Our regional health service fits forearm amputees with powered hands at its limb centres, and buys them by open tender.
We need a myoelectric prosthetic hand, small size, right, with driven fingers and thumb, supplied with its wrist coupling, battery and electrodes.

1. Quantity: 1,000 a year.
2. Price aim: €6,000 for a delivered set.
3. Size: palm no wider than 80 mm; no more than 175 mm from wrist face to fingertips with the hand open.
4. Mass: no more than 500 g with the coupling parts that stay in the socket. Battery and electrodes are not counted.
5. Wrist: our sockets take the standard 45 mm quick-disconnect lamination ring with a 4-pole coaxial plug. The wearer turns the hand at the wrist with the other hand.
6. Supply and control: a 7.4 V two-cell lithium pack in the forearm, protected at 5 A, and two skin electrodes.
7. Grips: power grip of 70 N, key grip of 26 N, and a tripod grip between thumb, index and middle finger.
8. Speed: from open to fully closed in 1.2 s.
9. The grip must hold with the motors switched off.
10. Strength: 32 N pressing back on the pad of an open finger, 40 N on the thumb's pad, and a 152 N bag hung in the closed fingers.
11. A knock on the back of a finger must not break it. An overload on a finger's drive may cost one small piece, not the drive.
12. Surroundings: sweat, crumbs and splashes, daily wiping, no immersion. Nothing may get in where the thumb moves.
13. Service: a limb-centre technician replaces one finger with hand tools and leaves the other fingers in place.

**Design reasoning**

## What the loads ask of a finger

The middle joint is coupled to the knuckle, so a load on the pad works through both. On the open index finger, one radian at the knuckle moves the pad 29 + 30 × 2.25 = 96.5 mm and the drive nut 9.7 mm. The 32 N on the pad therefore pull the nut with 32 × 96.5 / 9.7 = 318 N. This sizes the thrust bearing and the link.

The bag puts 152 / 4 = 38 N on each finger, about 14 mm from the knuckle. With the finger fully closed, one radian moves the nut 10.6 mm, so that is 38 × 14 / 10.6 = 50 N on the nut. It is the frame that feels the bag.

On the thumb, 40 N at about 81 mm make 3.25 Nm; over a 9.15 mm lever that is 355 N on its nut.

## Fitting five drives into a small hand

| Question | Chosen | Rejected, and why |
|---|---|---|
| Where the finger motors sit | In the palm, one per finger | In the finger: a 10 mm motor leaves 1.8 mm a side in a 13.6 mm finger, with no room for the linkage |
| Motor and screw | Side by side, joined by a spur pair | In line: the little finger's motor would end at least 16 mm behind the wrist face, where the frame's flange also needs 8.5 mm. The hand would grow from 158 to at least 182 mm |
| Holding without current | Lead screw | Free-running gears with a brake: five more devices to house and pay for |
| Bending the middle joint | Rigid strut, as a crossed four-bar | A cord stretches and must be retensioned at the limb centre |
| Turning the thumb between grips | By hand, between two detents | A sixth motor adds cost and about 17 g |

The knuckles stand 17 to 18 mm apart, so the palm is 72 mm wide.

## From motor to fingertip

The finger motor gives 4.6 mNm/A. At 1.5 A, through 6.4:1, a 19:31 spur pair and 85 % efficiency, the screw gets 61 Nmm. The thread is UNC 6-32 with a lead of 0.794 mm. At a friction of 0.15 it passes on 32 %, so the nut pulls with about 150 N after seal drag. That is 1.45 Nm at the open knuckle and 1.85 Nm half shut. Half shut, with the pad moving less than 90 mm per radian, each finger presses with at least 20 N.

The thread rises at about 5 degrees, less than its friction angle, so it holds with the current off.

Closing through 90 degrees moves the nut 18.3 mm, or 240 motor turns. In 1.2 s the motor runs at 200 turns a second and generates 5.8 V. The remaining 1.6 V drive 0.47 A through 3.4 ohm to overcome friction.

An F3-8M thrust bearing, rated at 590 N static, takes the pull. Pushes pass from the screw's collar through a bronze washer to the outer ring of the radial bearing, and so bypass its balls.

## Letting go before something breaks

The drive pin runs in a curved slot in the finger's steel cheeks. A knock on the back folds the finger by 37 degrees while the nut stands still, and a torsion spring opens it again.

The drive link has two brass parts joined by a 1 mm coiled pin, rated at 450 N in double shear. That lies above the 318 N load and below the bearing's 590 N. Lots vary, so each is pull-tested.

## A thumb that carries its own motor

The thumb's motor lies inside its body and swings with it, 68 degrees on a 4 mm shaft. That shaft lies 13.5 mm to the index side of the hand's centre line, so that the thumb meets index and middle finger.

At 1.25 A and 25:1 the nut pushes with 290 N on a slide block in the slotted horn of a wishbone. This gives 2.6 Nm open, or about 30 N at the pad. An F4-9M bearing, rated at 640 N, takes the thrust. The horn is estimated at 87 MPa under the 40 N load, against a proof stress of at least 400 MPa in aluminium 7075-T6 and about 120 MPa in brass; this is still to be tested.

## Materials and processes at 1,000 hands

| Pieces | Material | Process |
|---|---|---|
| Chassis, motor plates, wishbone | Aluminium 7075-T6 | Milled from bar; wishbone hard anodised |
| Palm frame, drive housings, knuckle bases, thumb frame | Aluminium A356 | Investment cast, working faces cut |
| Side links, struts | Stainless spring steel 301 | Laser cut, holes reamed |
| Lead screws, thumb screw | 42CrMo4 | Turned, hardened, journals ground |
| Spindle nuts | Phosphor bronze | Turned, nickel plated |
| Thumb nut; screw wheels | Brass C360 | Turned; wheels also hobbed |
| Drive links | Brass CC754S | Investment cast, holes cut |
| Finger and thumb shells | PA6-GF30 | Injection moulded |
| Back cover, palm shell | PC-ABS | Injection moulded |
| Pads, programme button | Rubber NBR | Pressed |
| Gaiter | Rubber CR | Pressed round a loose core |
| Return springs | Stainless spring steel 301 | Coiled |
| Wrist plate, lamination ring | Aluminium 6061-T6 | Turned |

The price aim decides the castings. Drive housings and knuckle bases number 4,000 each a year, and cutting them whole from bar would cost far more machine time than finishing a few faces. The chassis stays milled, because each finger's guide and drive seat lie at their own angle and must agree. Motor plates and wishbone are milled for their weight: in 7075 they come to 10 g, where stainless steel plates and a brass wishbone would come to 30 g and yield sooner. Hard anodising guards the wishbone where steel slides in it. All four finger drives are identical, which also serves the price.

Moulded parts get draft, and the thick fingertips cored pockets. Fingertips and thumb split into halves, so that a core can form the inside of each.

The main bought parts are the gearmotors with encoders, bearings, pins, screws, ball plunger, wrist coupling, coaxial plug, cells, protection module, charging socket and electrodes.

## Five motors on a 5 A pack

All motors at their limits would draw 4 × 1.5 + 1.25 = 7.25 A. The controller therefore closes them at 0.6 A each, then squeezes two at a time for 0.2 s while the threads hold the rest. Each half-bridge breaks before it makes.

No wires run through the fingers. The thumb's lead is tied to an eye on its frame and loops near the swing axis. Supply and both electrode signals cross the turning wrist on slip rings. The sensor and vibrator share the only five-way socket, so a motor plug can't enter it.

## Building it, and changing a finger

1. Starting with the little finger, screw each drive housing to the chassis, slide the finger into its T-slot and lock it with a set screw and ball.
2. Insert screw and motor from behind, pin the link to the nut, then fit thrust bearings, wheels and lock nuts.
3. Build the thumb round its drive. Join frame, wrist and thumb, then set them on the chassis with two dowels and three screws.
4. Fit the board, the covers, and last the gaiter, which buttons on with 12 studs. The back cover goes on with a bead of neutral-cure silicone (not in the model yet) along chassis and wrist plate, as the bare seams of 0.1 mm would let splashes in. The bead is cut and renewed only when the board or a drive needs work.

To change a finger, punch out the nut's pin, run the nut in, loosen the lock screw and slide the finger out toward the palm side.

## Check against the brief

| Need | Verdict |
|---|---|
| 1,000 a year | To be confirmed with the suppliers; the processes are chosen for this volume |
| €6,000 | Not costed; castings, identical drives and the hand-turned thumb serve it, but pieces, bought parts and assembly must be priced before release |
| Palm 80 mm, length 175 mm | Met: 72 and 158 mm |
| 500 g | Missed: estimated at 526 g, to be weighed. The metal drives and frame are the price of the strength. At least 26 g must come off the chassis, palm frame, side links, spindle nuts and wrist plate; a strength sum for each must show where it can be thinner or of a lighter metal, which may raise the price |
| 45 mm wrist, coaxial plug | Met: 45 mm ring, with a bought coupling and 4-pole plug; the coupling's rotation detent lets the other hand turn it |
| 7.4 V, 5 A, two electrodes | To be tested: two finger motors at their limits draw 3 A, but only firmware sets the limits and the order. Both electrodes are wired in; how well they steer the hand is to be tried on wearers |
| Power grip 70 N | To be tested; four fingers at 20 N give 80 N |
| Key grip 26 N | To be tested; about 30 N worked out |
| Tripod grip | To be tested on objects |
| Closing in 1.2 s | To be tested; needs friction below 0.47 A at 7.4 V, and lower still as the pack runs down |
| Holds without current | Met at the friction of 0.15 reckoned with; the threads would slip back only below about 0.07 |
| 32 N, 40 N, 152 N | To be proof-loaded; both thrust bearings have margin, and the frame is estimated at 115 MPa under the bag, against a proof stress of at least 165 MPa in cast A356-T6 |
| Knock and overload | To be tested: the finger folds by 37 degrees, and the pin breaks under a pull. Missed for an overload that pushes: the link's two parts then butt together and spare the pin. The link must give way to a push too, and let the finger move on once the pin is broken; how it can do so and still carry the 318 N pull has to be worked out |
| Splashes and crumbs | Thumb root: closed by the gaiter, to be tested. Splashes: missed, as the gaiter only abuts the back cover and wrist plate, and those seams are not watertight. The gaiter's edge needs a sealing lip that overlaps both and still folds back for service; its shape has to be worked out. All seams, with the back cover's silicone bead, then need a splash test. Sweat and daily wiping: not shown; the bare 7075 chassis needs a test with artificial sweat, and anodising if it pits |
| Finger change | To be tried: the punch must work between neighbouring nuts |

Two doubts stay open. The gaiter pulls the swung thumb back with an estimated 0.15 Nm against about 0.25 Nm of hold. If the rubber clings to the shell, that margin disappears, so the first hand is tried for it; if the thumb slips, the boot needs a thinner wall or the wishbone steeper detents. At full grip the motors run above their continuous rating, which is why squeezes are short. How many may follow one another before the windings overheat has to be worked out before release.

The model that follows doesn't yet contain the last 26 g of savings, a drive link that gives way to a push, the gaiter's sealing lip and the back cover's silicone bead. All four hold up the hand's release, because without them it falls short of your brief.

design.py (build123d, millimetres) builds the pieces and their assembly, and ends with product, the parts list, where each made piece names the folder of its shop programs. Its other words: bodies: what moves as one, the first standing still; joins: how the copies of a body hold; joints: a tree, each at 0 in the pose drawn; stops: copies that meet at the end of a range; loops: pins that close a linkage; couples: gears, screws, belts and cables; followers: pushed along until they touch; springs: their two ends; order: each copy with the way it comes from, and how far; show: about six seconds of the product at work; stands: false if it is held, hung or bolted down; mounted: what a wall, door or bench holds; beside: lies by the product; slings: cloth or cord fast to two bodies; part_of: the larger machine; yearly: how many are made in a year; spec: the ratings, loads, sizes and flows of such a product; drives: what moves each axis; tools: tool points with their payload; harnesses: wires and cables with their ends, holds and runs, cut to length. Part 1 of 4:

FILE: design.py
"""Myoelectric prosthetic hand, small, right, with its wrist coupling, battery and electrodes."""
import math
from bisect import bisect
from functools import cache
from itertools import accumulate
from typing import NamedTuple

from build123d import *


ADD, CUT, KEEP = Mode.ADD, Mode.SUBTRACT, Mode.INTERSECT
DRAFT, DRILL_POINT = 1.5, 0.6  # a 118 degree point is 0.6 of its radius long


# ---- Fingers. A finger's frame: origin at the knuckle, X toward the tip, Y toward the little finger, Z out of the palm.
class Finger(NamedTuple):
    knuckle: tuple   # place in the hand
    fan: float       # spread toward the little finger
    roll: float      # lean, so that the fingers meet as they close
    proximal: float  # knuckle to middle joint
    middle: float    # middle joint to the fixed bend
    rest: float      # bend of the middle joint with the hand open
    tip: float       # fixed bend to fingertip
    facet: tuple     # reach of its face on the chassis, to either side


FINGERS = {
    "index": Finger((-25.7, -83.0, 19.0), -2.5, 5, 29, 23.0, 11, 18.5, (-14.0, 8.6)),
    "middle": Finger((-7.6, -84.5, 13.0), 1.0, 0, 36, 23.0, 19, 18.5, (-9.5, 9.5)),
    "ring": Finger((10.6, -82.7, 13.0), 4.5, -3, 32, 20.0, 17, 19.0, (-8.8, 9.0)),
    "little": Finger((27.7, -77.7, 15.5), 9.5, -5, 29, 12.5, 7, 18.0, (-8.6, 14.0)),
}
KNUCKLE_RANGE, TIP_BEND = 90, 18
PIVOT_D, PIN_D, PIN_L, SMALL_PIN_D, PRESS = 3.0, 2.0, 6.0, 1.5, 0.02
PIVOT_HEAD, SLEEVE_SUNK = 4.48, 1.0  # head of an ISO 10642 M2 screw; a sleeve's end below it
SLEEVE_MOUTH = PIVOT_HEAD - 2 * SLEEVE_SUNK
STRUT_ROOT, STRUT_EYE, STRUT_T = (3.6, -2.9), (2.6, 3.6), 1.52  # from the knuckle, from the middle joint
DRIVE_PIN, FOLD_MID, FOLD_END, FOLD_W = (10.5, 7.5), (13.8, 6.6), (16.5, 4.6), 2.2  # the slot that lets a finger fold
STRUT_HOLLOW = (19.5, 11.0, -9.0)  # clears the link's eye, so that the fold ends with the drive pin in the steel cheeks
SPRING_POST, ARBOR_D, ARBOR_L = (11.0, -0.8), 5.3, 2.8
CHEEK_IN, CHEEK_T = 3.9, 1.21
CHEEK_OUT = CHEEK_IN + CHEEK_T
SHELL_HALF, SHELL_WAIST, SHELL_BACK, SHELL_FLOOR = 6.8, 6.3, -5.7, -4.5
LUG_HALF, LUG_SLOT, BUSH_D, BUSH_L = 3.8, 1.7, 4.5, 3.0
KNUCKLE_BACK = (4.3, 3.0, [(-5.0, -6.55), (7.0, -5.25)])  # its back is rounded: half width, corner radius, and its line
HUB_SLOT, EYE_FLANGE, EYE_BUSH_D, EYE_BUSH_L = 1.07, 0.2, 3.0, 2.1  # flanged bushes spread the strut's pull in the plastic
PAD_START, PAD_SEAT, PAD_KEY = 1.0, 0.6, (5.5, 9.5, 1.0, 1.2)  # key: from, to, half width, depth
HALF_SCREW_SEAT, FACET_DEPTH = 1.8, 0.9
SHORT_POCKETS = [(8.9, 1.8), (15.7, 0.7)]  # core the little finger's distal segment
LINK_L, LINK_JOINT, LINK_TONGUE, LINK_FORK, LINK_SLOT, FUSE_T, LINK_EYE = 13.5, (6.8, 0.0), 2.4, 5.0, 2.6, 2.4, 3.2
FUSE_H, FORK_R, FORK_FLOOR, FORK_END, SHEAR_PIN_D, SHEAR_PIN_L = 3.6, 1.45, 4.8, 8.6, 1.0, 5.0  # the pin between the link's two parts is its breaking point
TAPER_PIN_L, TAPER_L, TAPER_LAND, PIN_DOME = 6.3, 0.5, 1.5, 2.5  # the nut's pin tapers up to a short land that grips one ear, and ends in a dome
COIL_WIRE, COIL_R, COIL_TURNS, COIL_PITCH, COIL_Y, COIL_LEGS, COIL_PRELOAD = 0.5, 3.2, 4, 0.54, 1.25, (6.0, 9.0), 70

# ---- Finger guide in the chassis
GUIDE_FACE, BOSS_FACE, SEAT_FACE, GUIDE_TOP = -5.0, -11.0, -16.0, 4.5
NECK_W, TEE_W, TEE_LIP, TEE_END = 6.4, 10.0, -8.0, -1.7
FOOT_PLAY, FOOT_R, FOOT_RAMP = 0.03, 4.8, (0.4, 1.0)  # the base's foot fills the slot from floor to lips; its leading end is ramped
FOOT_BACK, FOOT_END = BOSS_FACE + FOOT_PLAY, TEE_END - TEE_W / 2
LOCK_X, LOCK_TOP, BALL_D, BALL_Z = -7.6, 5.5, 3.0, -2.52
BALL_CUP, BALL_SUNK = 3.175, 0.4  # the ball locks in a spherical cup in the slot's floor

# ---- Finger drive: gearmotor, spur pair, lead screw and spindle nut
SCREW_Z, NUT_BORE, NUT_D, NUT_L, NUT_PIN, NUT_SLOT, NUT_SLOT_L, NUT_THREAD = 10.3, 6.7, 6.6, 33.0, 2.7, 2.7, 5.3, 8.0
NUT_RELIEF, NUT_PLUG = 3.8, (3.92, 2.0)  # ahead of its thread the nut is drilled clear of the screw; a plug shuts that bore under the fork
STOP_BORE, STOP_D, STOP_L, OVERRUN = 7.2, 7.1, 3.9, 0.1  # the nut's collar meets the step of its bore just past open
SEAL_ROOT, SEAL_CORD, SEAL_W = 5.5, 1.0, 1.3  # O-ring 5.5 x 1 in the collar, squeezed 15 %
SEAL_MOUTH, SEAL_RAMP = 7.7, 15  # the cone that leads it into its bore
SEAL_RAMP_L = (SEAL_MOUTH - STOP_BORE) / 2 / math.tan(math.radians(SEAL_RAMP))
SCREW_D, LEAD, CORE_D, SCREW_TIP, COLLAR_D, COLLAR_L, RELIEF = 3.505, 0.794, 2.85, -27.0, 6.9, 1.0, 1.5  # UNC 6-32
PUSH_WASHER = (6.0, 7.9, 0.5)  # bore, outside, thickness: it lies on the radial bearing's outer ring only
BEARING_D, BEARING_W, BEARING_BORE, JOURNAL_D, THRUST_W = 8.0, 3.0, 3.0, 2.99, 3.5  # MR83 and F3-8M slide on one ground journal
RECESS, PLATE_HOLE, PLATE_SEATS = 0.5, 4.8, (8.02, 8.2)  # in the motor plate: the radial bearing locates it, the thrust washer floats
END_THREAD, END_PITCH, END_RELIEF, END_L, WHEEL_FLATS = 2.5, 0.45, 1.1, 3.3, 2.55
HOUSING_END, BARREL_R, HEAD_R, HEAD_L = -56.0, 4.7, 4.95, 6.0
SPIGOT_D, SPIGOT_L, SPIGOT_SEAT, SPIGOT_PLAY, NUT_WAY = 8.6, 2.2, 2.0, 0.07, 7.2
FIX_D, FIX_HOLE, FIX_HEAD, FIX_Z, FIX_LUG, HEEL_Z = 2.5, 2.7, 5.6, 3.2, 5.0, -2.5  # the housing's foot and its screw; the long heel keeps prying low
HOUSING_FRONT = SEAT_FACE + SPIGOT_SEAT
EARS = [(-3.2, SCREW_Z + 4.9), (3.2, SCREW_Z + 4.9), (5.1, SCREW_Z - 2.7)]
MODULE, PINION_TEETH, WHEEL_TEETH, PINION_W, WHEEL_W, GEAR_FACE, BACKLASH = 0.4, 19, 31, 3.0, 3.5, -59.9, 0.04
MOTOR_Z = SCREW_Z - MODULE * (PINION_TEETH + WHEEL_TEETH) / 2
MOTOR_D, MOTOR_L, PILOT_D, PILOT_L, PLATE_T, SHAFT_D, SHAFT_L = 10.0, 36.7, 3.5, 1.5, 2.28, 2.0, 6.9
FACE_SCREW_D, FACE_SCREW_L, FACE_HOLE, FACE_SEAT, FACE_SCREWS, FACE_TAP = 1.2, 4.0, 1.3, (2.2, 0.7), (-3.3, 3.3), 3.5  # two screws in the gearhead's face
SHAFT_FLAT, BOND = 0.75, 0.03  # from the axis to the shaft's flat; play of a slip fit
BEARING_SEAT = BEARING_W - RECESS + PUSH_WASHER[2]
THRUST_X = HOUSING_END - PLATE_T + RECESS
WHEEL_CUP, WHEEL_HUB = (BEARING_D + 0.4, GEAR_FACE - THRUST_X + THRUST_W), (8.4, 1.1)  # the wheel reaches over the thrust bearing
LEAD_TAB = (4.0, 6.0)  # where the leads leave the encoder: from its end, from its axis
NUT_PIN_X = DRIVE_PIN[0] - math.sqrt(LINK_L ** 2 - (SCREW_Z - DRIVE_PIN[1]) ** 2)
NUT_REAR = NUT_PIN_X + NUT_PIN - NUT_L
STOP_X = NUT_REAR + STOP_L + OVERRUN
LINK_DIP = math.degrees(math.asin((SCREW_Z - DRIVE_PIN[1]) / LINK_L))

# ---- Chassis and palm frame, in the hand's frame: the wrist face at y = 0, fingers toward -y
WRIST_Z = 29.0
CHASSIS_FRONT, CHASSIS_REAR, CHASSIS_STEP, CHASSIS_BACK, CHASSIS_STEP_X, CHASSIS_STEP_Z = -80.0, -66.0, -63.5, -60.6, 18.7, 15.5
CHASSIS = [(-34.6, 24.0, 2.0), (-34.8, 9.8, 9.0), (-12.0, 4.8, 40.0), (14.0, 4.8, 40.0), (34.8, 8.2, 10.0), (34.6, 20.5, 2.0),
           (30.3, 20.5, 1.7), (30.3, 31.5, 5.0), (18.7, 31.5, 4.0), (18.7, 24.0, 1.7), (15.0, 24.0, 1.7), (14.6, 28.7, 1.5),
           (3.5, 28.5, 1.5), (3.0, 24.0, 1.7), (-1.0, 24.0, 1.7), (-1.9, 28.5, 1.5), (-13.2, 29.0, 1.2), (-13.8, 25.6, 1.7),
           (-17.8, 25.6, 1.7), (-18.6, 35.0, 5.0), (-30.0, 35.0, 5.0), (-30.0, 24.0, 1.7)]
FRAME_SCREWS = [(-16.0, 21.8, 0, 5.0), (1.0, 20.6, 0, 5.0), (16.5, 20.6, 7, 2.5)]  # x and z on the joint, fan that aims between two fingers, grip
LUGS, LUG_L, LUG_TOP = [(-18.4, -13.6, 8.5, 3.0), (-2.3, 3.0, 8.5, 0.0), (14.0, 18.3, 16.0, 0.0)], 6.0, 26.0  # from, to, foot, gusset
FRAME_SCREW_SEAT, FRAME_DOWELS, DOWEL_OUT, DOWEL_DEPTH = 4.2, [(-16.0, 11.5), (0.4, 11.5)], 2.0, 2.5
BRIDGE_Z, DECK_Z, FLANGE_Y, ARCH_Z = (28.6, 32.6), (31.0, 38.0), (-8.5, -4.0), 34.0
BRIDGE = [(-18.0, -63.0, 0), (18.3, -63.0, 0), (18.3, -59.0, 0), (14.0, -48.5, 0), (-14.6, -48.5, 0), (-18.0, -59.0, 0)]
DECK = [(-14.6, -63.0, 0), (14.0, -63.0, 0), (14.0, -20.0, 3.0), (20.5, -15.5, 2.0), (20.5, -11.0, 2.0), (17.0, -8.5, 0), (-19.0, -8.5, 0),
        (-24.3, -11.2, 2.6), (-24.3, -15.4, 2.2), (-18.2, -15.4, 1.0), (-18.2, -18.6, 1.5), (-14.6, -19.2, 1.0)]
SHELF, SPINE_X, SPINE = (11.0, -32.0, 33.2), (8.0, 13.4), [(-44.0, 38.0), (-24.0, 42.5), (-8.5, 42.5)]  # over the little finger's drive; the rib on the deck
CABLE_WINDOW, TIE_POST = (1.5, -17.0, 8.5), (-0.5, -23.5, 42.0)
COVER_SCREWS, PALM_SCREW, SEAT_T = [(0.0, -57.0, 17.8, BRIDGE_Z[1]), (-22.0, -12.6, 23.2, DECK_Z[1])], (17.2, -12.6), 1.2
POST_R, INSERT_D, INSERT_L = 2.6, 3.0, 4.0
SHELL_SEATS = [(*COVER_SCREWS[0][:2], BRIDGE_Z[1]), (*PALM_SCREW, DECK_Z[1])]
SHELL_TAB, TAB_R = COVER_SCREWS[1][:2], 2.4  # the rear cover screw also holds the palm shell's index side
STANDOFFS, STANDOFF_L, STANDOFF_TOP, SPOT_FACE = [(-0.5, -40.5), (-14.0, -17.0)], 25.0, 31.3, 4.4

# ---- Main board under the back cover
BOARD_T = 0.8
BOARD_Z = STANDOFF_TOP - STANDOFF_L - BOARD_T
BOARD = [(-23.0, -44.0, 1), (-4.0, -44.0, 1), (-4.0, -51.0, 1), (4.0, -51.0, 1), (4.0, -44.0, 1), (20.0, -44.0, 1), (20.0, -37.5, 1),
         (13.0, -19.0, 2), (5.5, -9.0, 1), (-8.5, -9.0, 2), (-23.0, -21.0, 2)]
SOCKETS = [(-17.7, -40.7), (-8.5, -40.7), (7.0, -40.7), (14.9, -40.7), (5.5, -17.1), (-5.0, -17.1), (-1.2, -11.7)]
BUTTON, BUTTON_SIZE, BUTTON_SKIN, BUTTON_FLANGE, SWITCH_H, SWITCH_GAP = (0.0, -48.0), (6.5, 5.0), (0.5, 1.5), 3.0, 1.6, 0.45

# ---- Palm skin: y, index side, little side, back, palm, seam, fullness of the back and of the palm on each side, lean toward the index, slant, slope of the flat flank
PALM = [(-68.3, -34.8, 34.8, 4.0, 31.4, 18.0, 3.0, 2.8, 4.6, 7.0, 0.15, 4.0, 5),
        (-67.5, -35.6, 35.6, 3.2, 33.2, 18.0, 3.0, 2.8, 4.6, 7.0, 0.14, 4.0, 7),
        (-65.0, -36.2, 36.0, 2.5, 35.6, 18.0, 3.0, 2.7, 4.4, 7.0, 0.12, 4.0, 9),
        (-56.0, -36.2, 35.4, 0.9, 40.0, 18.3, 3.0, 2.55, 3.9, 7.0, 0.08, 3.0, 12),
        (-44.0, -35.8, 34.0, 0.0, 44.0, 19.2, 3.1, 2.45, 3.4, 6.5, 0.05, 1.5, 13),
        (-30.0, -35.0, 31.6, 0.0, 47.0, 21.0, 3.1, 2.35, 3.1, 5.5, 0.03, 0.0, 13),
        (-20.0, -33.6, 29.2, 0.1, 48.6, 23.0, 3.0, 2.2, 2.9, 4.2, 0.02, 0.0, 11),
        (-12.0, -30.4, 26.8, 1.1, 49.8, 25.5, 2.7, 2.15, 2.7, 3.2, 0.01, 0.0, 7),
        (-7.0, -26.4, 24.6, 3.3, 50.5, 27.6, 2.25, 2.05, 2.35, 2.55, 0.0, 0.0, 4),
        (-4.1, -23.2, 23.2, 5.8, 51.0, 29.0, 2.05, 2.05, 2.1, 2.25, 0.0, 0.0, 2)]
GAITER_T, BOOT_T, PALM_SHELL_T, COVER_T, PALM_SHELL_FRONT = 1.3, 1.15, 1.4, 1.5, -62.9
STUDS, STUD_D, STUD_BARB = [(-11.0, -53.0), (19.0, -50.0)], 3.0, 0.5  # the gaiter buttons into the palm shell
HEM_STUDS, HEM_FIRST, HEM_PITCH, HEM_RISE = 5, -56.5, 10.5, 3.6  # a row of such studs holds each side edge
SEAM_GAP, TONGUE_H, TONGUE_PLAY = 0.15, 1.2, 0.1  # the palm shell's rim laps inside the back cover's
THUMB_WINDOW, WINDOW_SILL = [(-45.0, -57.0, 0), (-20.0, -57.0, 3.0), (-13.0, -46.0, 3.0), (9.0, -46.0, 9.0), (9.0, 10.0, 0), (-45.0, 10.0, 0)], 34.0
COVER_RELIEF, COLLAR_Y, SCALLOPS = 0.35, -13.0, [[(-22.5, -66.4, 1.4), (-23.0, -62.4, 2.0)], [(25.0, -63.2, 1.4), (25.0, -60.0, 2.0)]]
# The palm's ribs fan out toward the index side and taper away at the little finger's edge: root, middle and tip, as x and y
RIBS = [[(-33.5, -60.0), (-5.0, -62.4), (29.0, -55.6)], [(-33.5, -54.8), (-4.0, -57.4), (28.5, -51.4)],
        [(-33.0, -49.6), (-3.0, -52.6), (28.0, -47.2)], [(-33.0, -44.4), (-2.0, -48.0), (27.0, -42.8)],
        [(4.5, -41.8), (15.0, -41.0), (26.5, -38.2)], [(8.0, -36.2), (17.0, -35.6), (25.5, -33.4)],
        [(-24.5, -41.0), (-28.5, -40.4), (-32.5, -39.2)]]
RIB_TAPER = [0.8, 0.9, 1.0, 1.0, 1.0, 1.0, 0.95, 0.9, 0.85, 0.8, 0.75, 0.7, 0.6, 0.5, 0.4]  # its radius from root to tip
RIB_SUNK = (0.45, 1.15)  # how deep its axis lies, in radii: along it, at its ends
FLANK_GROOVES, GROOVE_W, GROOVE_DEPTH = 6, 2.2, 0.45
GROOVE_ENDS = [(-57.0, 30.0, 5.1, 0.9), (-54.0, 22.0, 5.2, 0.6)]  # the first one's upper and lower end: y, z and the step to the next
# The thumb's boot: front y z, rear y z, index side, little side, fullness in front and behind, rise toward the little side, swell of its heel
BOOT = [(-45.0, 46.4, -5.6, 53.0, -25.2, 6.8, 2.0, 3.0, 0.12, 3.8),
        (-44.0, 51.5, -3.8, 58.0, -24.2, 6.0, 2.0, 3.0, 0.06, 3.8),
        (-41.4, 57.0, -4.4, 63.5, -24.6, 3.6, 2.1, 2.8, 0.0, 3.0),
        (-41.5, 60.0, -9.0, 70.6, -25.3, 0.4, 2.3, 2.4, 0.0, 0.4),
        (-43.2, 62.1, -18.6, 75.8, -25.2, -1.4, 2.3, 2.3, 0.0, 0.0),
        (-45.4, 64.0, -26.3, 81.9, -25.1, -1.9, 2.3, 2.3, 0.0, 0.0),
        (-48.5, 66.9, -33.6, 87.4, -24.9, -2.1, 2.3, 2.3, 0.0, 0.0)]
BOOT_CREASES = [0, 0.35, 0, -0.35, 0.1, 0.4, 0, -0.25, 0, 0.1, *[0] * 12]  # ring by ring, from the foot to the cuff
BOOT_SPOKES, HEEL_SIDE, FOOT_FLARE, FOOT_SUNK = 24, 42, (3.6, 0.3), 0.3  # the foot flares into the palm: in front and at the sides, behind
BOOT_RIBS = [[(-17.5, 73.4), (-26.0, 68.0), (-36.0, 63.6)], [(-26.5, 80.2), (-32.0, 73.6), (-40.0, 66.4)]]  # such ribs fan over both its flanks: y and z
CUFF_GROOVE, CUFF_BEAD, CUFF_GRIP = (24.6, 27.6, 1.1), 2.4, 0.3  # the cuff's bead is stretched into a square groove round the thumb

# ---- Thumb. Its frame: origin at the flexion pivot, X toward the tip, Z toward its back
SWING_X, SWING_Z, SWING_RANGE, SWING_D, HUB_R = -13.5, 43.0, 68, 4.0, 4.5
THUMB_Y, THUMB_RISE, THUMB_ANGLE, THUMB_RANGE = -23.5, 9.0, 36, 40
HUBS, BLOCK_Y = [(-14.5, -9.5), (2.5, 7.5)], (-25.35, -14.03)
WISHBONE_HALF, HORN_HALF, TAIL_L, TAIL_HALF, STOP_ARM = 3.1, 2.4, 10.0, 2.0, 7.2
PLUNGER_D, PLUNGER_L, PLUNGER_GAP, DETENT_BALL, DIMPLE = 5.0, 12.0, 0.1, 3.0, 1.4  # the ball seats in 90 degree cones
THUMB_AXIS, THUMB_PIN_X, HORN_SLOT_ANGLE, HORN_SLOT, HORN_R = 10.5, -3.7, 20, (-3.7, 8.8), 3.9
HORN_BACK, HORN_CORNER, HORN_FORK = [(-11.0, 13.0, 6.0), (-13.0, 6.0, 1.4)], 1.5, 2 * HORN_HALF + 0.3  # the belly behind the slot carries the nut's thrust
HORN_ROOT = [(0.2, 13.2, 1.5), (-3.2, 13.9, -1.5)]  # the blend between the horn and the pivot's lug
SLIDE_BLOCK, SLIDE_PLAY = (4.2, 3.2, 5.0), 0.1  # along the horn's slot, across it, thick; its play across
THUMB_NUT_D, THUMB_NUT_L, THUMB_NUT_SLOT, NECK_D, NECK_L, BUFFER_T = 8.95, 19.0, 8.6, 4.9, 2.35, 1.0
THUMB_NUT_THREAD = THUMB_NUT_L - THUMB_NUT_SLOT
THUMB_SCREW_TIP, THUMB_BEARING_X, THUMB_MOTOR_X, THUMB_MOTOR_L = 1.5, 14.2, 20.0, 39.8
THUMB_BORE, THUMB_RACE_BORE, THUMB_JOURNAL, THUMB_THRUST_W, THUMB_COLLAR, TANG_T, TANG_L = 9.0, 4.0, 3.99, 4.0, (8.4, 0.8), 1.2, 3.0  # F4-9M
THUMB_JOURNAL_L = THUMB_THRUST_W - 0.3  # the screw's end stays clear of the frame's floor
KEEPER_WASHER, KEEPER_PLAY = 0.3, 0.1  # two cross pins hold the screw's collar against a pull; their washer is picked for 0.05 to 0.1 of end play
KEEPER_FACE = THUMB_BEARING_X - THUMB_COLLAR[1] - KEEPER_PLAY - KEEPER_WASHER
KEEPERS = [(KEEPER_FACE - SMALL_PIN_D / 2, THUMB_AXIS + side * 3.3) for side in (-1, 1)]
THUMB_FRAME_R, THUMB_FRAME_REAR, CREST_HALF, SHELL_SCREWS, SHELL_SCREW_SEAT = 6.1, -6.0, 3.0, [(13.0, 16.8), (17.6, 16.8)], 4.5
EAR_HALF, EAR_WEB = 6.0, 13.0  # the webs of the pivot's ears run on past the end of the fork
RAIL_TOP, RAIL_END, RAIL_EDGE, RAIL_BLEND, HORN_ROOM = 18.0, 8.0, 1.5, 1.0, 4.6  # a rail stiffens the barrel on each side of the horn's slot
TIE_EYE, TIE_EYE_D, TIE_EYE_R, TIE_EYE_T = (1.5, 7.7, 3.0), 2.8, 2.9, 2.0  # the motor's lead is tied to this eye on one ear, clear of the strut
KEEL_SCREW, KEEL_HALF, KEEL_SEAT = (15.3, 4.0), 5.5, 7.0  # the shells' second screws, on the palm side
THUMB_STRUT_ROOT, THUMB_STRUT_EYE, THUMB_EYE_BOSS = (3.7, 1.7), (0.6, -4.7), 2.6
THUMB_STRUT_KNEE = [(60.5, 10.3, 8.0), (61.0, 7.9, -3.0)]  # outside and inside of the bend that takes it round the motor's end
THUMB_JOINT, THUMB_TIP_ANGLE, THUMB_TONGUE, THUMB_EAR, THUMB_WALL = (65.4, 11.5), -31, 5.2, 8.4, 1.4
GILLS = [(32.5, 14.8, 20.2), (36.5, 14.6, 19.9), (40.5, 14.5, 19.4), (44.5, 14.5, 18.8), (48.5, 15.8, 18.2)]  # place along the thumb, lower and top end
GILL_DEPTH, GROOVE_WALL = 0.5, 0.9
# Outlines along the thumb: x, palm side, back, half width, fullness
THUMB = [(10.0, -1.7, 20.2, 9.8, 2.3), (20.0, -1.7, 21.2, 10.2, 2.3), (30.0, -1.4, 21.5, 10.2, 2.3), (42.0, -0.3, 20.5, 9.4, 2.1),
         (57.0, 0.4, 18.8, 8.7, 2.15), (65.0, 0.8, 18.6, 8.6, 2.4), (70.5, 1.2, 18.2, 8.6, 2.5)]
THUMB_TIP = [(1.0, -6.4, 5.6, 7.8, 2.3), (7.0, -7.4, 5.3, 8.4, 2.3), (12.5, -7.4, 4.6, 8.5, 2.3), (18.0, -6.2, 3.9, 7.7, 2.2),
             (21.8, -4.8, 3.2, 6.1, 2.2), (24.2, -3.2, 2.3, 4.0, 2.1), (25.3, -1.7, 1.2, 2.1, 2.0), (25.6, -0.7, 0.3, 0.7, 2.0)]
THUMB_PAD = [(7.5, -12.0, 0), (30.0, -12.0, 0), (30.0, 10.0, 0), (21.0, 10.0, 0), (15.0, -0.5, 8.0), (7.5, -3.0, 2.0)]
THUMB_TIP_SCREW, THUMB_NAIL = (9.5, 1.3), [(9.8, 5.6, 0), (13.5, 3.4, 3.0), (27.0, 1.7, 0), (27.0, 9.0, 0), (9.8, 9.0, 0)]

# ---- Wrist: 45 mm quick-disconnect lamination ring
WRIST_D, WRIST_T, CONTACT_D, WRIST_PCD, WRIST_ANGLES = 44.0, 4.0, 9.0, 28.0, (70, 210, 330)
WRIST_GROOVE = (42.4, 1.6, 3.1)  # root, from, to
WRIST_SCREWS = [(WRIST_PCD / 2 * math.cos(math.radians(a)), WRIST_PCD / 2 * math.sin(math.radians(a))) for a in WRIST_ANGLES]
RING_D, RING_BORE, RING_Y, RING_L, RING_BAND, FLUTES, FLUTE_D, FLUTE_DEPTH = 45.0, 38.0, 1.5, 18.0, 7.0, 16, 4.763, 0.8
LIP_D, LIP_L, LOCK_GROOVE, LOCK_T, RING_PRESS = 32.0, 2.5, 30.3, 1.5, 0.06  # the insert is locked behind the ring's lip, DIN 471
PLUG_D, PLUG_Y = 34.0, (21.1, 45.0)

CELL_D, CELL_L, CELLS = 16.6, 66.0, [(88.4, -33.2, 49), (47.0, 6.5, 10)]
MODULE_SIZE, MODULE_SLEEVE, MODULE_AT = (44.0, 18.0, 6.0), (18.0, 8.0, 3.6), (97.0, 99.0, -43, 13.0, 16, 58)
SOCKET_SIZE, SOCKET_AT = (12.0, 9.0, 10.0), (138.0, 37.0, 10)
ELECTRODE_SIZE, ELECTRODE_BACK, ELECTRODE_LEAD, CONTACT_PITCH = (27.0, 18.0, 9.5), 1.5, 8.4, 9.0  # heights over the rim of its skirt
SKIRT, SKIRT_RISE, SKIRT_T = (34.0, 26.0), 7.6, 1.0  # the oval suction dish round it
ELECTRODES = [(48.5, 88.0, 83), (96.5, 131.5, -70, 12.6, 8, 180)]


# ---- Outlines and features
def polar(r, angle, about=(0, 0)):
    return about[0] + r * math.cos(math.radians(angle)), about[1] + r * math.sin(math.radians(angle))


def turned_by(point, angle, about=(0, 0)):
    return polar(math.hypot(*point), math.degrees(math.atan2(point[1], point[0])) + angle, about)


def joined(arcs):
    """A face from corners (start, middle, end), each an arc or a point, with straight lines between them."""
    edges = []
    for (a, m, b), (following, _, _) in zip(arcs, arcs[1:] + arcs[:1]):
        if (a - b).length > 1e-6:
            edges.append(Edge.make_three_point_arc(a, m, b))
        if (following - b).length > 1e-6:
            edges.append(Edge.make_line(b, following))
    return Face(Wire(edges))


def contour(corners):
    """A polygon of corners (x, y, radius)."""
    points, arcs = [Vector(c[0], c[1]) for c in corners], []
    for k, (p, corner) in enumerate(zip(points, corners)):
        u, v = (points[k - 1] - p).normalized(), (points[(k + 1) % len(points)] - p).normalized()
        half, r = math.acos(u.dot(v)) / 2, corner[2]
        arcs.append((p + u * (r / math.tan(half)), p + (u + v).normalized() * (r / math.sin(half) - r), p + v * (r / math.tan(half))))
    return joined(arcs)


def belt(circles):
    """The outline of a belt laid anticlockwise round circles (x, y, radius); a negative radius is a hollow."""
    normals = []
    for (x0, y0, r0), (x1, y1, r1) in zip(circles, circles[1:] + circles[:1]):
        normals.append(math.degrees(math.atan2(y1 - y0, x1 - x0) - math.acos((r0 - r1) / math.hypot(x1 - x0, y1 - y0))))
    arcs = []
    for k, (x, y, r) in enumerate(circles):
        sweep = (normals[k] - normals[k - 1]) % 360 - (360 if r < 0 else 0)
        arcs.append(tuple(Vector(*polar(r, normals[k - 1] + sweep * t, (x, y))) for t in (0, 0.5, 1)))
    return joined(arcs)


def oblong(x0, x1, y0, y1, r=0.0):
    return contour([(x0, y0, r), (x1, y0, r), (x1, y1, r), (x0, y1, r)])


def disc(x, y, r):
    return Face(Wire.make_circle(r, Plane((x, y, 0))))


def two_flats(d, across_flats):
    """A round section with a flat on either side of X."""
    r, flat = d / 2, across_flats / 2
    half = math.sqrt(r * r - flat * flat)
    return joined([(Vector(side * half, -side * flat), Vector(side * r, 0), Vector(side * half, side * flat)) for side in (1, -1)])


def hexagon(across_flats):
    return contour([(*polar(across_flats / math.sqrt(3), 60 * k), 0) for k in range(6)])


def along_x(sketch, x0, x1, mode=ADD):
    """Extrudes a sketch drawn in (y, z)."""
    extrude(Plane.YZ.offset(x0) * sketch, amount=x1 - x0, dir=(1, 0, 0), mode=mode)


def along_y(sketch, y0, y1, mode=ADD):
    """Extrudes a sketch drawn in (x, z)."""
    extrude(Plane.XZ.offset(-y0) * sketch, amount=y1 - y0, dir=(0, 1, 0), mode=mode)


def along_z(sketch, z0, z1, mode=ADD):
    """Extrudes a sketch drawn in (x, y)."""
    extrude(Plane.XY.offset(z0) * sketch, amount=z1 - z0, dir=(0, 0, 1), mode=mode)


def drafted_y(first, y0, second, y1, mode=ADD):
    """Joins two like sketches drawn in (x, z) by sloping walls."""
    loft([Plane.XZ.offset(-y0) * first, Plane.XZ.offset(-y1) * second], ruled=True, mode=mode)


def turn(profile, at=(0, 0, 0), way=(0, 0, 1), mode=ADD):
    """Revolves a profile of (radius, length) about the line from at along way."""
    plane = Plane(at, z_dir=way)
    face = Face(Wire.make_polygon([plane.from_local_coords((r, 0, z)) for r, z in profile]))
    revolve(face, Axis(at, way), mode=mode)


def bore(d, at, way, depth, mouth=0.0):
    """A hole from at along way; mouth is the diameter of its 90 degree countersink."""
    lead_in = [(mouth / 2, 0), (d / 2, (mouth - d) / 2)] if mouth else [(d / 2, 0)]
    turn([(0, 0), *lead_in, (d / 2, depth), (0, depth)], at, way, CUT)


def cross_hole(d, centre):
    along_y(disc(*centre, d / 2), -20, 20, CUT)


def rod(d, z0, z1, edge):
    """The profile of a chamfered rod."""
    return [(0, z0), (d / 2 - edge, z0), (d / 2, z0 + edge), (d / 2, z1 - edge), (d / 2 - edge, z1), (0, z1)]


def tube(inside, outside, z0, z1):
    return [(inside / 2, z0), (outside / 2, z0), (outside / 2, z1), (inside / 2, z1)]


# ---- Sculpted bodies
def arch(a, b, up, fullness, lean=0.0, fullness_b=None, slope_b=DRAFT, spans=12):
    """Half a section from a to b that rises by the vector up. Fullness 2 is an ellipse; lean lifts the side of a; the side of b may have its own fullness and slope."""
    a, b, up = Vector(a), Vector(b), Vector(up)
    centre, half = (a + b) / 2, (a - b) / 2
    inward = [half.normalized() * (math.tan(math.radians(slope)) * up.length) for slope in (DRAFT, slope_b)]
    fine = []
    for k in range(121):
        c, s = math.cos(k * math.pi / 120), math.sin(k * math.pi / 120)
        power = 2 / (fullness_b if fullness_b and c < 0 else fullness)
        wide, high = math.copysign(abs(c) ** power, c), s ** power if 0 < k < 120 else 0
        fine.append((wide, high * (1 + lean * wide)))
    width, height = half.length, up.length
    run = [0, *accumulate(math.hypot((q[0] - p[0]) * width, (q[1] - p[1]) * height) for p, q in zip(fine, fine[1:]))]
    points = [a]
    for k in range(1, spans):
        i = bisect(run, run[-1] * k / spans) - 1
        t = (run[-1] * k / spans - run[i]) / (run[i + 1] - run[i])
        wide, high = (p + (q - p) * t for p, q in zip(fine[i], fine[i + 1]))
        points.append(centre + (half - inward[wide < 0] * high) * wide + up * high)
    ways = [(up * way - side).normalized() * (run[-1] / spans) for way, side in zip((1, -1), inward)]
    return Edge.make_spline([*points, b], ways, parameters=list(range(spans + 1)), scale=False)


def even(rows, count):
    """Rows at even steps, on curves that pass through the given ones without overshoot."""
    steps = [math.hypot(b[0] - a[0], max(abs(v - u) for u, v in zip(a[1:4], b[1:4]))) for a, b in zip(rows, rows[1:])]
    rates = [[(v - u) / h for u, v in zip(a, b)] for a, b, h in zip(rows, rows[1:], steps)]
    slopes = [rates[0], *([2 * p * q / (p + q) if p * q > 0 else 0 for p, q in zip(a, b)] for a, b in zip(rates, rates[1:])), rates[-1]]
    out = []
    for i in range(count):
        s, k = i * sum(steps) / (count - 1), 0
        while k < len(steps) - 1 and s > steps[k]:
            s, k = s - steps[k], k + 1
        t, h = s / steps[k], steps[k]
        out.append([(1 + 2 * t) * (1 - t) ** 2 * a + t * (1 - t) ** 2 * h * p + t * t * (3 - 2 * t) * b + t * t * (t - 1) * h * q
                    for a, b, p, q in zip(rows[k], rows[k + 1], slopes[k], slopes[k + 1])])
    return out


def digit_body(rows, whole=False, base=0.0):
    """A finger or thumb along X through rows (x, z0, z1, half width, fullness): whole, or its half beyond Y = base."""
    wires = []
    for x, z0, z1, half, fullness in even(rows, 26):
        a, b = (x, base, z0), (x, base, z1)
        back = arch(b, a, (0, -half, 0), fullness) if whole else Edge.make_line(b, a)
        wires.append(Wire([arch(a, b, (0, half - base, 0), fullness), back]))
    return Solid.make_loft(wires)


def palm_rows(inset=0.0, front=0.0, rear=0.0):
    """The palm's sections, so far inside the skin, with its two ends moved along y."""
    rows = []
    for k, row in enumerate(PALM):
        before, after = PALM[max(k - 1, 0)], PALM[min(k + 1, len(PALM) - 1)]
        steep = [math.hypot(1, (after[i] - before[i]) / (after[0] - before[0])) if k > 2 else 1 for i in range(5)]
        y = row[0] + front * max(1 - k / 3, 0) + rear * (k == len(PALM) - 1)
        rows.append((y, *(row[i] + inset * steep[i] * (1 if i % 2 else -1) for i in range(1, 5)), *row[5:]))
    return even(rows, 30)


@cache
def palm_body(side, inset=0.0, front=0.0, rear=0.0, past=0.0):
    """The palm above (side 1) or below (-1) its seam; past lets it reach over the seam."""
    wires = []
    for y, x0, x1, back, palm, seam, back_index, back_little, palm_index, palm_little, lean, slant, flank in palm_rows(inset, front, rear):
        z = seam - side * past
        a, b = ((x, y + x * math.tan(math.radians(slant)), z) for x in (x0, x1 + (side > 0) * past * math.tan(math.radians(flank))))
        bow = arch(a, b, (0, 0, palm - z), palm_index, lean, palm_little, flank, 18) if side > 0 else arch(a, b, (0, 0, back - z), back_index, -lean / 4, back_little)
        wires.append(Wire([bow, Edge.make_line(b, a)]))
    return Solid.make_loft(wires)


def on_skin(body, start, way):
    """Where the line from start, inside a body, first leaves it along way; and the normal there."""
    ahead = lambda hit: (hit[0] - start).dot(Vector(way))
    return min((hit for hit in body.find_intersection_points(Axis(start, way)) if ahead(hit) > 0), key=ahead)


@cache
def boot_rings():
    """The boot's skin as rings of points: its foot curves out of the palm, and light creases run round its lower half."""
    rings = []
    for (y0, z0, y1, z1, x0, x1, front, rear, rise, heel), crease in zip(even(BOOT, len(BOOT_CREASES)), BOOT_CREASES):
        a, b, ring = Vector((x0 + x1) / 2, y0, z0), Vector((x0 + x1) / 2, y1, z1), []
        for angle in range(0, 360, 360 // BOOT_SPOKES):
            c, s = polar(1, angle)
            fullness = rear if c > 0 else front
            spoke = ((b - a) * c + Vector(1, 0, rise) * ((x1 - x0) * s)) / (2 * (abs(c) ** fullness + abs(s) ** fullness) ** (1 / fullness))
            ring.append((a + b) / 2 + spoke + spoke.normalized() * crease + (heel * math.cos(math.radians(angle - HEEL_SIDE) / 2) ** 16, 0, 0))
        rings.append(ring)
    feet = []
    for n, top in enumerate(rings[0]):
        outward = Vector(0, 0, 1).cross(rings[0][(n + 1) % BOOT_SPOKES] - rings[0][n - 1]).normalized()
        flare = FOOT_FLARE[0] + (FOOT_FLARE[1] - FOOT_FLARE[0]) * max(outward.Y, 0) ** 2
        rim, corner = (on_skin(palm_body(1), Vector(top.X, top.Y, WRIST_Z) + outward * out, (0, 0, 1))[0] for out in (flare, 0))
        feet.append(Edge.make_bezier(rim - (0, 0, FOOT_SUNK), corner, top))
    return [[foot @ t for foot in feet] for t in (0, 0.35, 0.7)] + rings


@cache
def boot_body(inset=0.0):
    """The boot from inside the palm to its cuff on the thumb. A room runs past both ends, and leaves a wall that thickens into the foot."""
    rings, lines = boot_rings(), []
    cuff = (rings[-1][BOOT_SPOKES // 2] - rings[-1][0]).cross(Vector(1, 0, 0)).normalized()
    centre = sum(rings[0], Vector()) / BOOT_SPOKES
    for n in range(BOOT_SPOKES):
        points = []
        for k, ring in enumerate(rings):
            last, wall = k == len(rings) - 1, inset * max(1.3 - 0.1 * k, 1)
            up = cuff if last else (rings[k + 1][n] - ring[n]).normalized() + (ring[n] - rings[k - 1][n]).normalized() * (k > 0)
            points.append(ring[n] - up.cross(ring[(n + 1) % BOOT_SPOKES] - ring[n - 1]).normalized() * wall + cuff * (0.5 * inset * last))
        points[0] -= (0, 0, inset * 0.8)
        root = Edge.make_line(((points[0].X + centre.X) / 2, (points[0].Y + centre.Y) / 2, WRIST_Z - inset), points[0])
        lines.append(Wire([root, Edge.make_spline(points, parameters=list(range(len(rings))))]))
    skin = Shell.make_loft([*lines, lines[0]])
    ends = skin.edges().filter_by(lambda edge: edge.is_closed).sort_by(lambda edge: (edge @ 0).Z)
    return Solid(Shell([Face(Wire([ends[0]])), *skin.faces(), Face(Wire([ends[-1]]))]))


# ---- Chassis and frame
def finger_frame(finger):
    return Pos(finger.knuckle) * Rot(0, 0, finger.fan - 90) * Rot(-finger.roll, 0, 0)


def guide_pockets(finger):
    """What is milled from the front for one finger: outlines in (Y, Z), each with its floor."""
    left, right = finger.facet
    beyond = 6 if finger.fan > 0 else 0
    return [(oblong(left - (4 if finger.roll == 0 else 0), right + beyond, -18, 28, 2.5), GUIDE_FACE),
            (oblong(left, right, GUIDE_TOP, 28, 2.5), BOSS_FACE),
            (oblong(-NECK_W / 2, NECK_W / 2, -6.0, 9.0, 1.7), BOSS_FACE)]


def drive_seat():
    return belt([(0, FIX_Z, 3.3), (0, SCREW_Z + 4, 7.4)])


def housing_foot(grow=0.0):
    """The drive housing's spigot and foot, in (Y, Z): its pocket in the chassis centres and clocks it."""
    r, corner = SPIGOT_D / 2, 2.5
    return belt([(0, SCREW_Z, r + grow), *((side * (r - corner), HEEL_Z + corner, corner + grow) for side in (-1, 1))])


def frame_screw(x, z, fan, grip):
    """Where a frame screw's head seats, and the way in."""
    inward = Vector(*polar(1, 90 + fan))
    return Vector(x, CHASSIS_REAR, z) - inward * grip, inward


def make_chassis():
    with BuildPart() as chassis:
        along_y(contour(CHASSIS), CHASSIS_FRONT, CHASSIS_BACK)
        along_y(oblong(-40, CHASSIS_STEP_X, 0, 40), CHASSIS_REAR, 0, CUT)
        along_y(oblong(0, 40, 0, CHASSIS_STEP_Z), CHASSIS_STEP, 0, CUT)
        for finger in FINGERS.values():
            with BuildPart(mode=Mode.PRIVATE) as station:
                for pocket, floor in guide_pockets(finger):
                    along_x(pocket, floor, 8)
                along_x(belt([(0, TEE_END, TEE_W / 2), (0, SCREW_Z, TEE_W / 2)]), BOSS_FACE, TEE_LIP)
                along_x(drive_seat(), SEAT_FACE - 8, SEAT_FACE)
                along_x(housing_foot(), SEAT_FACE - 8, HOUSING_FRONT)
                turn([(0, 0), (SPIGOT_D / 2 + 0.3, 0), (SPIGOT_D / 2 - 0.3, 0.6), (0, 0.6)], (SEAT_FACE, 0, SCREW_Z), (1, 0, 0))
                along_x(disc(0, SCREW_Z, NUT_WAY / 2), SEAT_FACE, BOSS_FACE)
                turn([(0, SEAT_FACE), (FIX_HOLE / 2, SEAT_FACE), (FIX_HOLE / 2, BOSS_FACE - (FIX_HEAD - FIX_HOLE) / 2), (FIX_HEAD / 2, BOSS_FACE), (0, BOSS_FACE)], (0, 0, FIX_Z), (1, 0, 0))
                with Locations((BOSS_FACE - BALL_SUNK + BALL_CUP / 2, 0, BALL_Z)):
                    Sphere(BALL_CUP / 2)
            add(finger_frame(finger) * station.part, mode=CUT)
        for seat, inward in (frame_screw(*row) for row in FRAME_SCREWS):
            bore(FRAME_SCREW_SEAT, seat, -inward, 15)
            bore(2.2, seat, inward, 8)
        for x, z in FRAME_DOWELS:
            bore(PIN_D + 0.02, (x, CHASSIS_REAR, z), (0, -1, 0), DOWEL_DEPTH, mouth=PIN_D + 0.6)
            bore(PIN_D - 0.2, (x, CHASSIS_REAR, z), (0, -1, 0), DOWEL_DEPTH + 0.6)
    return chassis.part

def frame_casting(stock=0.0):
    """Carries the thumb, and ties the chassis to the wrist"""
    with BuildPart() as frame:
        along_z(contour(DECK), *DECK_Z)
        (_, front, _), (_, knee, _), root = BRIDGE[0], BRIDGE[3], FLANGE_Y[0]
        along_x(contour([(front, BRIDGE_Z[1], 0), (knee, DECK_Z[1], 0), (front, DECK_Z[1], 0)]), -30, 30, CUT)
        x, y, z = SHELL_SEATS[0]
        along_z(belt([(x, y, 3.8), (x, front - 4, 3.8)]), z, DECK_Z[1], CUT)
        x, y, z = SHELF
        along_y(contour([(x - 1.5, DECK_Z[0] - 1, 0), (30, DECK_Z[0] - 1, 0), (30, z, 0), (x + 1, z, 1.5)]), y, root, CUT)
        along_x(contour([(*SPINE[0], 0), (root, DECK_Z[1], 0), (*SPINE[2], 0), (*SPINE[1], 20)]), *SPINE_X)
        along_z(contour(BRIDGE), *BRIDGE_Z)
        for x0, x1, foot, gusset in LUGS:
            face, back = CHASSIS_REAR - stock, CHASSIS_REAR + LUG_L
            along_x(contour([(face, foot, 0), (back - 1.5, foot, 1), (back, foot + 2.5, 0), (back + gusset, BRIDGE_Z[1], 0), (front, BRIDGE_Z[1], 0),
                             (CHASSIS_REAR + 0.5, LUG_TOP, 0), (face, LUG_TOP, 0)]), x0, x1)
        along_y(contour([(-15, 18.5, 2), (-5.5, 18.5, 1), (-5.5, ARCH_Z, 3), (5.5, ARCH_Z, 3), (5.5, 18.5, 1), (15.5, 18.5, 2),
                         (15.5, 40.5, 2), (9, 46, 3), (-4, 46, 3), (-18, DECK_Z[1], 0), (-18, DECK_Z[0], 0)]), root, FLANGE_Y[1] + stock)
        # The swing bearing; its sloping shoulder stops the thumb in the lateral position.
        inner, outer = (turned_by((-WISHBONE_HALF, h), SWING_RANGE, (SWING_X, SWING_Z)) for h in (3.2, 5.4))
        along_y(contour([(SWING_X + HUB_R, DECK_Z[1] - 3, 0), (SWING_X + HUB_R, SWING_Z + HUB_R, HUB_R), (inner[0], SWING_Z + HUB_R, 4.0), (*inner, 0),
                         (*outer, 0), (outer[0], DECK_Z[1], 0), (DECK[0][0], DECK_Z[1] - 3, 0)]), *BLOCK_Y)
        for x, y, foot, top in COVER_SCREWS:
            along_z(disc(x, y, POST_R + 0.1), foot, min(top, sum(DECK_Z) / 2))
        x, y, foot, top = COVER_SCREWS[0]
        along_z(oblong(x - 2.3, x + 2.3, front, y), foot, top)
        along_z(disc(*TIE_POST[:2], 1.4), DECK_Z[1], TIE_POST[2])
        along_z(disc(*CABLE_WINDOW[:2], CABLE_WINDOW[2] / 2), *DECK_Z, CUT)
        fillet(frame.edges(Select.LAST).filter_by(GeomType.CIRCLE), 0.8)
    return frame.part


def make_palm_frame():
    with BuildPart() as frame:
        add(frame_casting())
        for row in FRAME_SCREWS:
            bore(2.0, *frame_screw(*row), row[3] + LUG_L + 0.7)
        for x, z in FRAME_DOWELS:
            bore(PIN_D - PRESS, (x, CHASSIS_REAR, z), (0, 1, 0), LUG_L + 1)
        for x, z in WRIST_SCREWS:
            bore(3.2, (x, FLANGE_Y[1], WRIST_Z + z), (0, -1, 0), FLANGE_Y[1] - FLANGE_Y[0])
        bore(SWING_D - PRESS, (SWING_X, BLOCK_Y[0], SWING_Z), (0, 1, 0), BLOCK_Y[1] - BLOCK_Y[0])
        bore(PLUNGER_D, (SWING_X, THUMB_Y - sum(HUBS[0]) / 2, DECK_Z[0]), (0, 0, 1), DECK_Z[1] - DECK_Z[0])
        for x, y in STANDOFFS:
            bore(SPOT_FACE, (x, y, STANDOFF_TOP), (0, 0, -1), 1)
            bore(2.0, (x, y, STANDOFF_TOP), (0, 0, 1), 5.4)
        bore(2.0, (*PALM_SCREW, DECK_Z[1]), (0, 0, -1), DECK_Z[1] - DECK_Z[0])
        for x, y, foot, top in COVER_SCREWS:
            bore(2.4, (x, y, foot), (0, 0, 1), top - foot)
    return frame.part


# ---- Finger drive
def housing_casting(stock=0.0, run_out=0.0):
    with BuildPart() as housing:
        shoulder = HOUSING_FRONT - SPIGOT_L
        along_x(disc(0, SCREW_Z, BARREL_R), HOUSING_END, HOUSING_FRONT + run_out if stock else shoulder)
        along_x(belt([(0, SCREW_Z + 0.4, HEAD_R), *((*ear, 1.8) for ear in EARS[::-1])]), HOUSING_END - stock, HOUSING_END + HEAD_L)
        along_x(housing_foot(-0.2), HOUSING_FRONT - FIX_LUG, shoulder)
        along_x(housing_foot(stock - SPIGOT_PLAY), shoulder, HOUSING_FRONT + stock)
    return housing.part


def make_drive_housing():
    with BuildPart() as housing:
        add(housing_casting())
        bore(NUT_BORE, (HOUSING_FRONT, 0, SCREW_Z), (-1, 0, 0), 50, mouth=NUT_BORE + 0.6)
        bore(STOP_BORE, (HOUSING_END, 0, SCREW_Z), (1, 0, 0), STOP_X - HOUSING_END)
        bore(BEARING_D, (HOUSING_END, 0, SCREW_Z), (1, 0, 0), BEARING_SEAT, mouth=BEARING_D + 0.4)
        turn([(0, 0), (SEAL_MOUTH / 2, 0), (STOP_BORE / 2, SEAL_RAMP_L), (0, SEAL_RAMP_L)], (HOUSING_END + BEARING_SEAT, 0, SCREW_Z), (1, 0, 0), CUT)
        bore(FIX_D, (HOUSING_FRONT, 0, FIX_Z), (-1, 0, 0), FIX_LUG)
        for y, z in EARS:
            bore(1.6, (HOUSING_END, y, z), (1, 0, 0), HEAD_L)
    return housing.part


def motor_plate_outline():
    return belt([(0, MOTOR_Z, 5.0), (*EARS[2], 2.0), (*EARS[1], 2.0), (*EARS[0], 2.0), (0, SCREW_Z, 5.3)])


def make_motor_plate():
    """Takes the screw's thrust, and carries the gearmotor by its pilot and two screws. Its front recess centres it on the housing's bearing."""
    with BuildPart() as plate:
        along_z(motor_plate_outline(), 0, PLATE_T)
        for x, y, d in [(0, MOTOR_Z, PILOT_D + 0.02), (0, SCREW_Z, PLATE_HOLE), *((*ear, 1.7) for ear in EARS), *((x, MOTOR_Z, FACE_HOLE) for x in FACE_SCREWS)]:
            bore(d, (x, y, 0), (0, 0, 1), PLATE_T)
        for d, z, inward in zip(PLATE_SEATS, (PLATE_T, 0), (-1, 1)):
            bore(d, (0, SCREW_Z, z), (0, 0, inward), RECESS)
    return plate.part


def screw_stations():
    """Along the lead screw, from the housing's end: its rear end, the wheel's seat from and to, the collar, the thread's start and the tip."""
    wheel, collar = GEAR_FACE - WHEEL_W - HOUSING_END, BEARING_SEAT
    return wheel - END_L, wheel + 0.6, THRUST_X - THRUST_W - HOUSING_END + 0.2, collar, collar + COLLAR_L + RELIEF, SCREW_TIP - HOUSING_END


def make_lead_screw():
    """It pulls through lock nut, wheel and thrust bearing, and pushes with its collar on the bronze washer. It slides in the radial bearing; the lock nut sets the end play."""
    end, seat, journal, collar, start, tip = screw_stations()
    r, small = SCREW_D / 2, END_THREAD / 2
    with BuildPart() as screw:
        turn([(0, end), (small - 0.3, end), (small, end + 0.3), (small, seat - END_RELIEF), (small - 0.3, seat - END_RELIEF), (small - 0.3, seat),
              (JOURNAL_D / 2, seat), (JOURNAL_D / 2, collar), (COLLAR_D / 2, collar), (COLLAR_D / 2, start - RELIEF), (r - 0.5, start - RELIEF),
              (r - 0.5, start), (r, start), (r, tip - 0.25), (r - 0.25, tip), (0, tip)])
        for side in (-1, 1):
            along_z(oblong(-2, 2, side * WHEEL_FLATS / 2, side * 2), seat, journal, CUT)
    return screw.part


def forked_nut(d, length, fork, slot, pin):
    """A spindle nut along Z with its cross pin at the origin, tapped through; fork and slot are the width and depth between its ears."""
    with BuildPart() as nut:
        turn(rod(d, NUT_PIN - length, NUT_PIN, 0.3))
        bore(SCREW_D, (0, 0, NUT_PIN - length), (0, 0, 1), length)
        along_x(oblong(-fork / 2, fork / 2, NUT_PIN - slot, NUT_PIN), -d, d, CUT)
        cross_hole(pin, (0, 0))
    return nut.part


def make_nut_plug():
    """Keeps dirt out of the nut and grease in it; pressed in level with the fork's floor."""
    r, length = NUT_PLUG[0] / 2, NUT_PLUG[1]
    with BuildPart() as plug:
        turn([(0, 0), (r, 0), (r, length - 0.3), (r - 0.3, length), (0, length)])
    return plug.part


def make_spindle_nut():
    rear = NUT_PIN - NUT_L
    with BuildPart() as nut:
        add(forked_nut(NUT_D, NUT_L, NUT_SLOT, NUT_SLOT_L, PIN_D))
        bore(NUT_RELIEF, (0, 0, NUT_PIN), (0, 0, -1), NUT_L - NUT_THREAD)
        turn([(SEAL_ROOT / 2, rear), (STOP_D / 2 - 0.3, rear), (STOP_D / 2, rear + 0.3), (STOP_D / 2, rear + STOP_L), (SEAL_ROOT / 2, rear + STOP_L)])
        turn(tube(SEAL_ROOT, STOP_BORE, rear + (STOP_L - SEAL_W) / 2, rear + (STOP_L + SEAL_W) / 2), mode=CUT)
    return nut.part


def taper_profile():
    r, land = (PIN_D - 0.02) / 2, (PIN_D + PRESS) / 2
    rim = TAPER_PIN_L - PIN_DOME + math.sqrt(PIN_DOME ** 2 - land ** 2)
    return [(r - 0.2, 0), (r, 0.2), (r, TAPER_PIN_L - TAPER_LAND - TAPER_L), (land, TAPER_PIN_L - TAPER_LAND), (land, rim)]


def make_nut_pin():
    """Slips through fork and link by hand; pliers squeeze it flush, and a punch frees it. Its dome is rounder than the nut, so that no edge stands out."""
    flank = taper_profile()
    with BuildPart() as pin:
        with BuildSketch(Plane.XZ):
            with BuildLine():
                Polyline((0, TAPER_PIN_L), (0, 0), *flank)
                RadiusArc((0, TAPER_PIN_L), flank[-1], PIN_DOME)
            make_face()
        revolve(axis=Axis.Z)
    return pin.part


def shaft_section(play=0.0):
    """The gearmotor's shaft with its flat."""
    r, flat = (SHAFT_D + play) / 2, SHAFT_FLAT + play / 2
    half = math.sqrt(r * r - flat * flat)
    return joined([(Vector(flat, half), Vector(-r, 0), Vector(flat, -half))])


def spur_gear(teeth, width, hole):
    pitch = MODULE * teeth / 2
    base, root, top = pitch * math.cos(math.radians(20)), pitch - 1.25 * MODULE, pitch + MODULE

    def half_tooth(r):
        roll = math.acos(min(base / r, 1))
        return math.degrees((math.pi * MODULE / 2 - BACKLASH) / (2 * pitch) + math.tan(math.radians(20)) - math.radians(20) - math.tan(roll) + roll)

    with BuildPart() as gear:
        flank, arcs = (base, pitch, top), []
        for k in range(teeth):
            middle = 360 * k / teeth
            feet = [(Vector(*polar(root, middle + way * half_tooth(base))),) * 3 for way in (-1, 1)]
            arcs += [feet[0], tuple(Vector(*polar(r, middle - half_tooth(r))) for r in flank),
                     tuple(Vector(*polar(r, middle + half_tooth(r))) for r in flank[::-1]), feet[1]]
        along_z(joined(arcs), 0, width)
        along_z(hole, 0, width, CUT)
    return gear.part


def make_pinion():
    with BuildPart() as pinion:
        add(spur_gear(PINION_TEETH, PINION_W, shaft_section(BOND)))
        bore(1.0, (0, 0, PINION_W), (0, 0, -1), PINION_W, mouth=SHAFT_D + 0.6)
    return pinion.part


def wheel_bore():
    return two_flats(JOURNAL_D + BOND, WHEEL_FLATS + BOND)


def make_screw_wheel():
    with BuildPart() as wheel:
        add(spur_gear(WHEEL_TEETH, WHEEL_W, wheel_bore()))
        bore(WHEEL_CUP[0], (0, 0, WHEEL_W), (0, 0, -1), WHEEL_CUP[1])
        turn(tube(WHEEL_HUB[0], 20, 0, WHEEL_HUB[1]), mode=CUT)
    return wheel.part


# ---- Finger
def knuckle_casting(stock=0.0):
    with BuildPart() as knuckle:
        rear = GUIDE_FACE + 0.2
        along_y(belt([(rear, GUIDE_TOP, 0), (rear, -6.6, 0), (*STRUT_ROOT, 2.8), (0, 0, 4.0)]), -LUG_HALF - stock, LUG_HALF + stock)
        half, corner, stations = KNUCKLE_BACK
        loft([Plane.YZ.offset(x) * contour([(-half, z, corner), (half, z, corner), (half, 8, 0), (-half, 8, 0)]) for x, z in stations], ruled=True, mode=KEEP)
        neck = NECK_W / 2 - 0.03 + stock
        along_x(oblong(-neck, neck, -4.5, GUIDE_TOP), TEE_LIP, rear)
        along_x(belt([(0, FOOT_END + FOOT_R, FOOT_R), (FOOT_R, GUIDE_TOP, 0), (-FOOT_R, GUIDE_TOP, 0)]), FOOT_BACK - stock, TEE_LIP + stock)
        deep, high = FOOT_RAMP
        along_y(contour([(FOOT_BACK + 2 * deep, FOOT_END - high, 0), (FOOT_BACK - 2 * deep, FOOT_END + 3 * high, 0), (FOOT_BACK - 2 * deep, FOOT_END - high, 0)]), -TEE_W, TEE_W, CUT)
        along_x(oblong(-TEE_W, TEE_W, -8, -4.5), TEE_LIP, rear, CUT)
    return knuckle.part


def make_knuckle_base():
    """The link's pull goes through the foot's milled faces into the slot's floor and lips; the ball in its cup only keeps the base on its stop."""
    with BuildPart() as knuckle:
        add(knuckle_casting())
        along_y(oblong(-3.0, 8, -8, 8), -LUG_SLOT / 2, LUG_SLOT / 2, CUT)
        cross_hole(BUSH_D, (0, 0))
        cross_hole(PIN_D - PRESS, STRUT_ROOT)
        bore(3.0, (LOCK_X, 0, GUIDE_TOP), (0, 0, -1), 12)
        bore(BALL_D + 0.1, (BOSS_FACE, 0, BALL_Z), (1, 0, 0), LOCK_X - BOSS_FACE - 0.4)
    return knuckle.part


def cheek_outline(length):
    return belt([(0, 0, 4.0), (9, -13.2, -10.0), (length - 7, -13.2, -10.0), (length, 0, 4.0), (length - 3.6, 11.6, -8.0),
                 (12.5, 2.6, 7.6), (*DRIVE_PIN, 3.0), (4.2, 7.0, -3.0)])


def fold_slot(grow=0.0):
    with BuildSketch(mode=Mode.PRIVATE) as slot:
        SlotArc(Edge.make_three_point_arc(DRIVE_PIN, FOLD_MID, FOLD_END), FOLD_W + 2 * grow)
    return slot.face()


def side_link(length):
    """One of the two steel cheeks of a proximal segment."""
    with BuildPart() as cheek:
        along_z(cheek_outline(length), 0, CHEEK_T)
        along_z(fold_slot(), 0, CHEEK_T, CUT)
        for x, y, d in [(0, 0, PIVOT_D), (length, 0, PIVOT_D), (*SPRING_POST, PIN_D - PRESS)]:
            bore(d, (x, y, 0), (0, 0, 1), CHEEK_T)
    return cheek.part
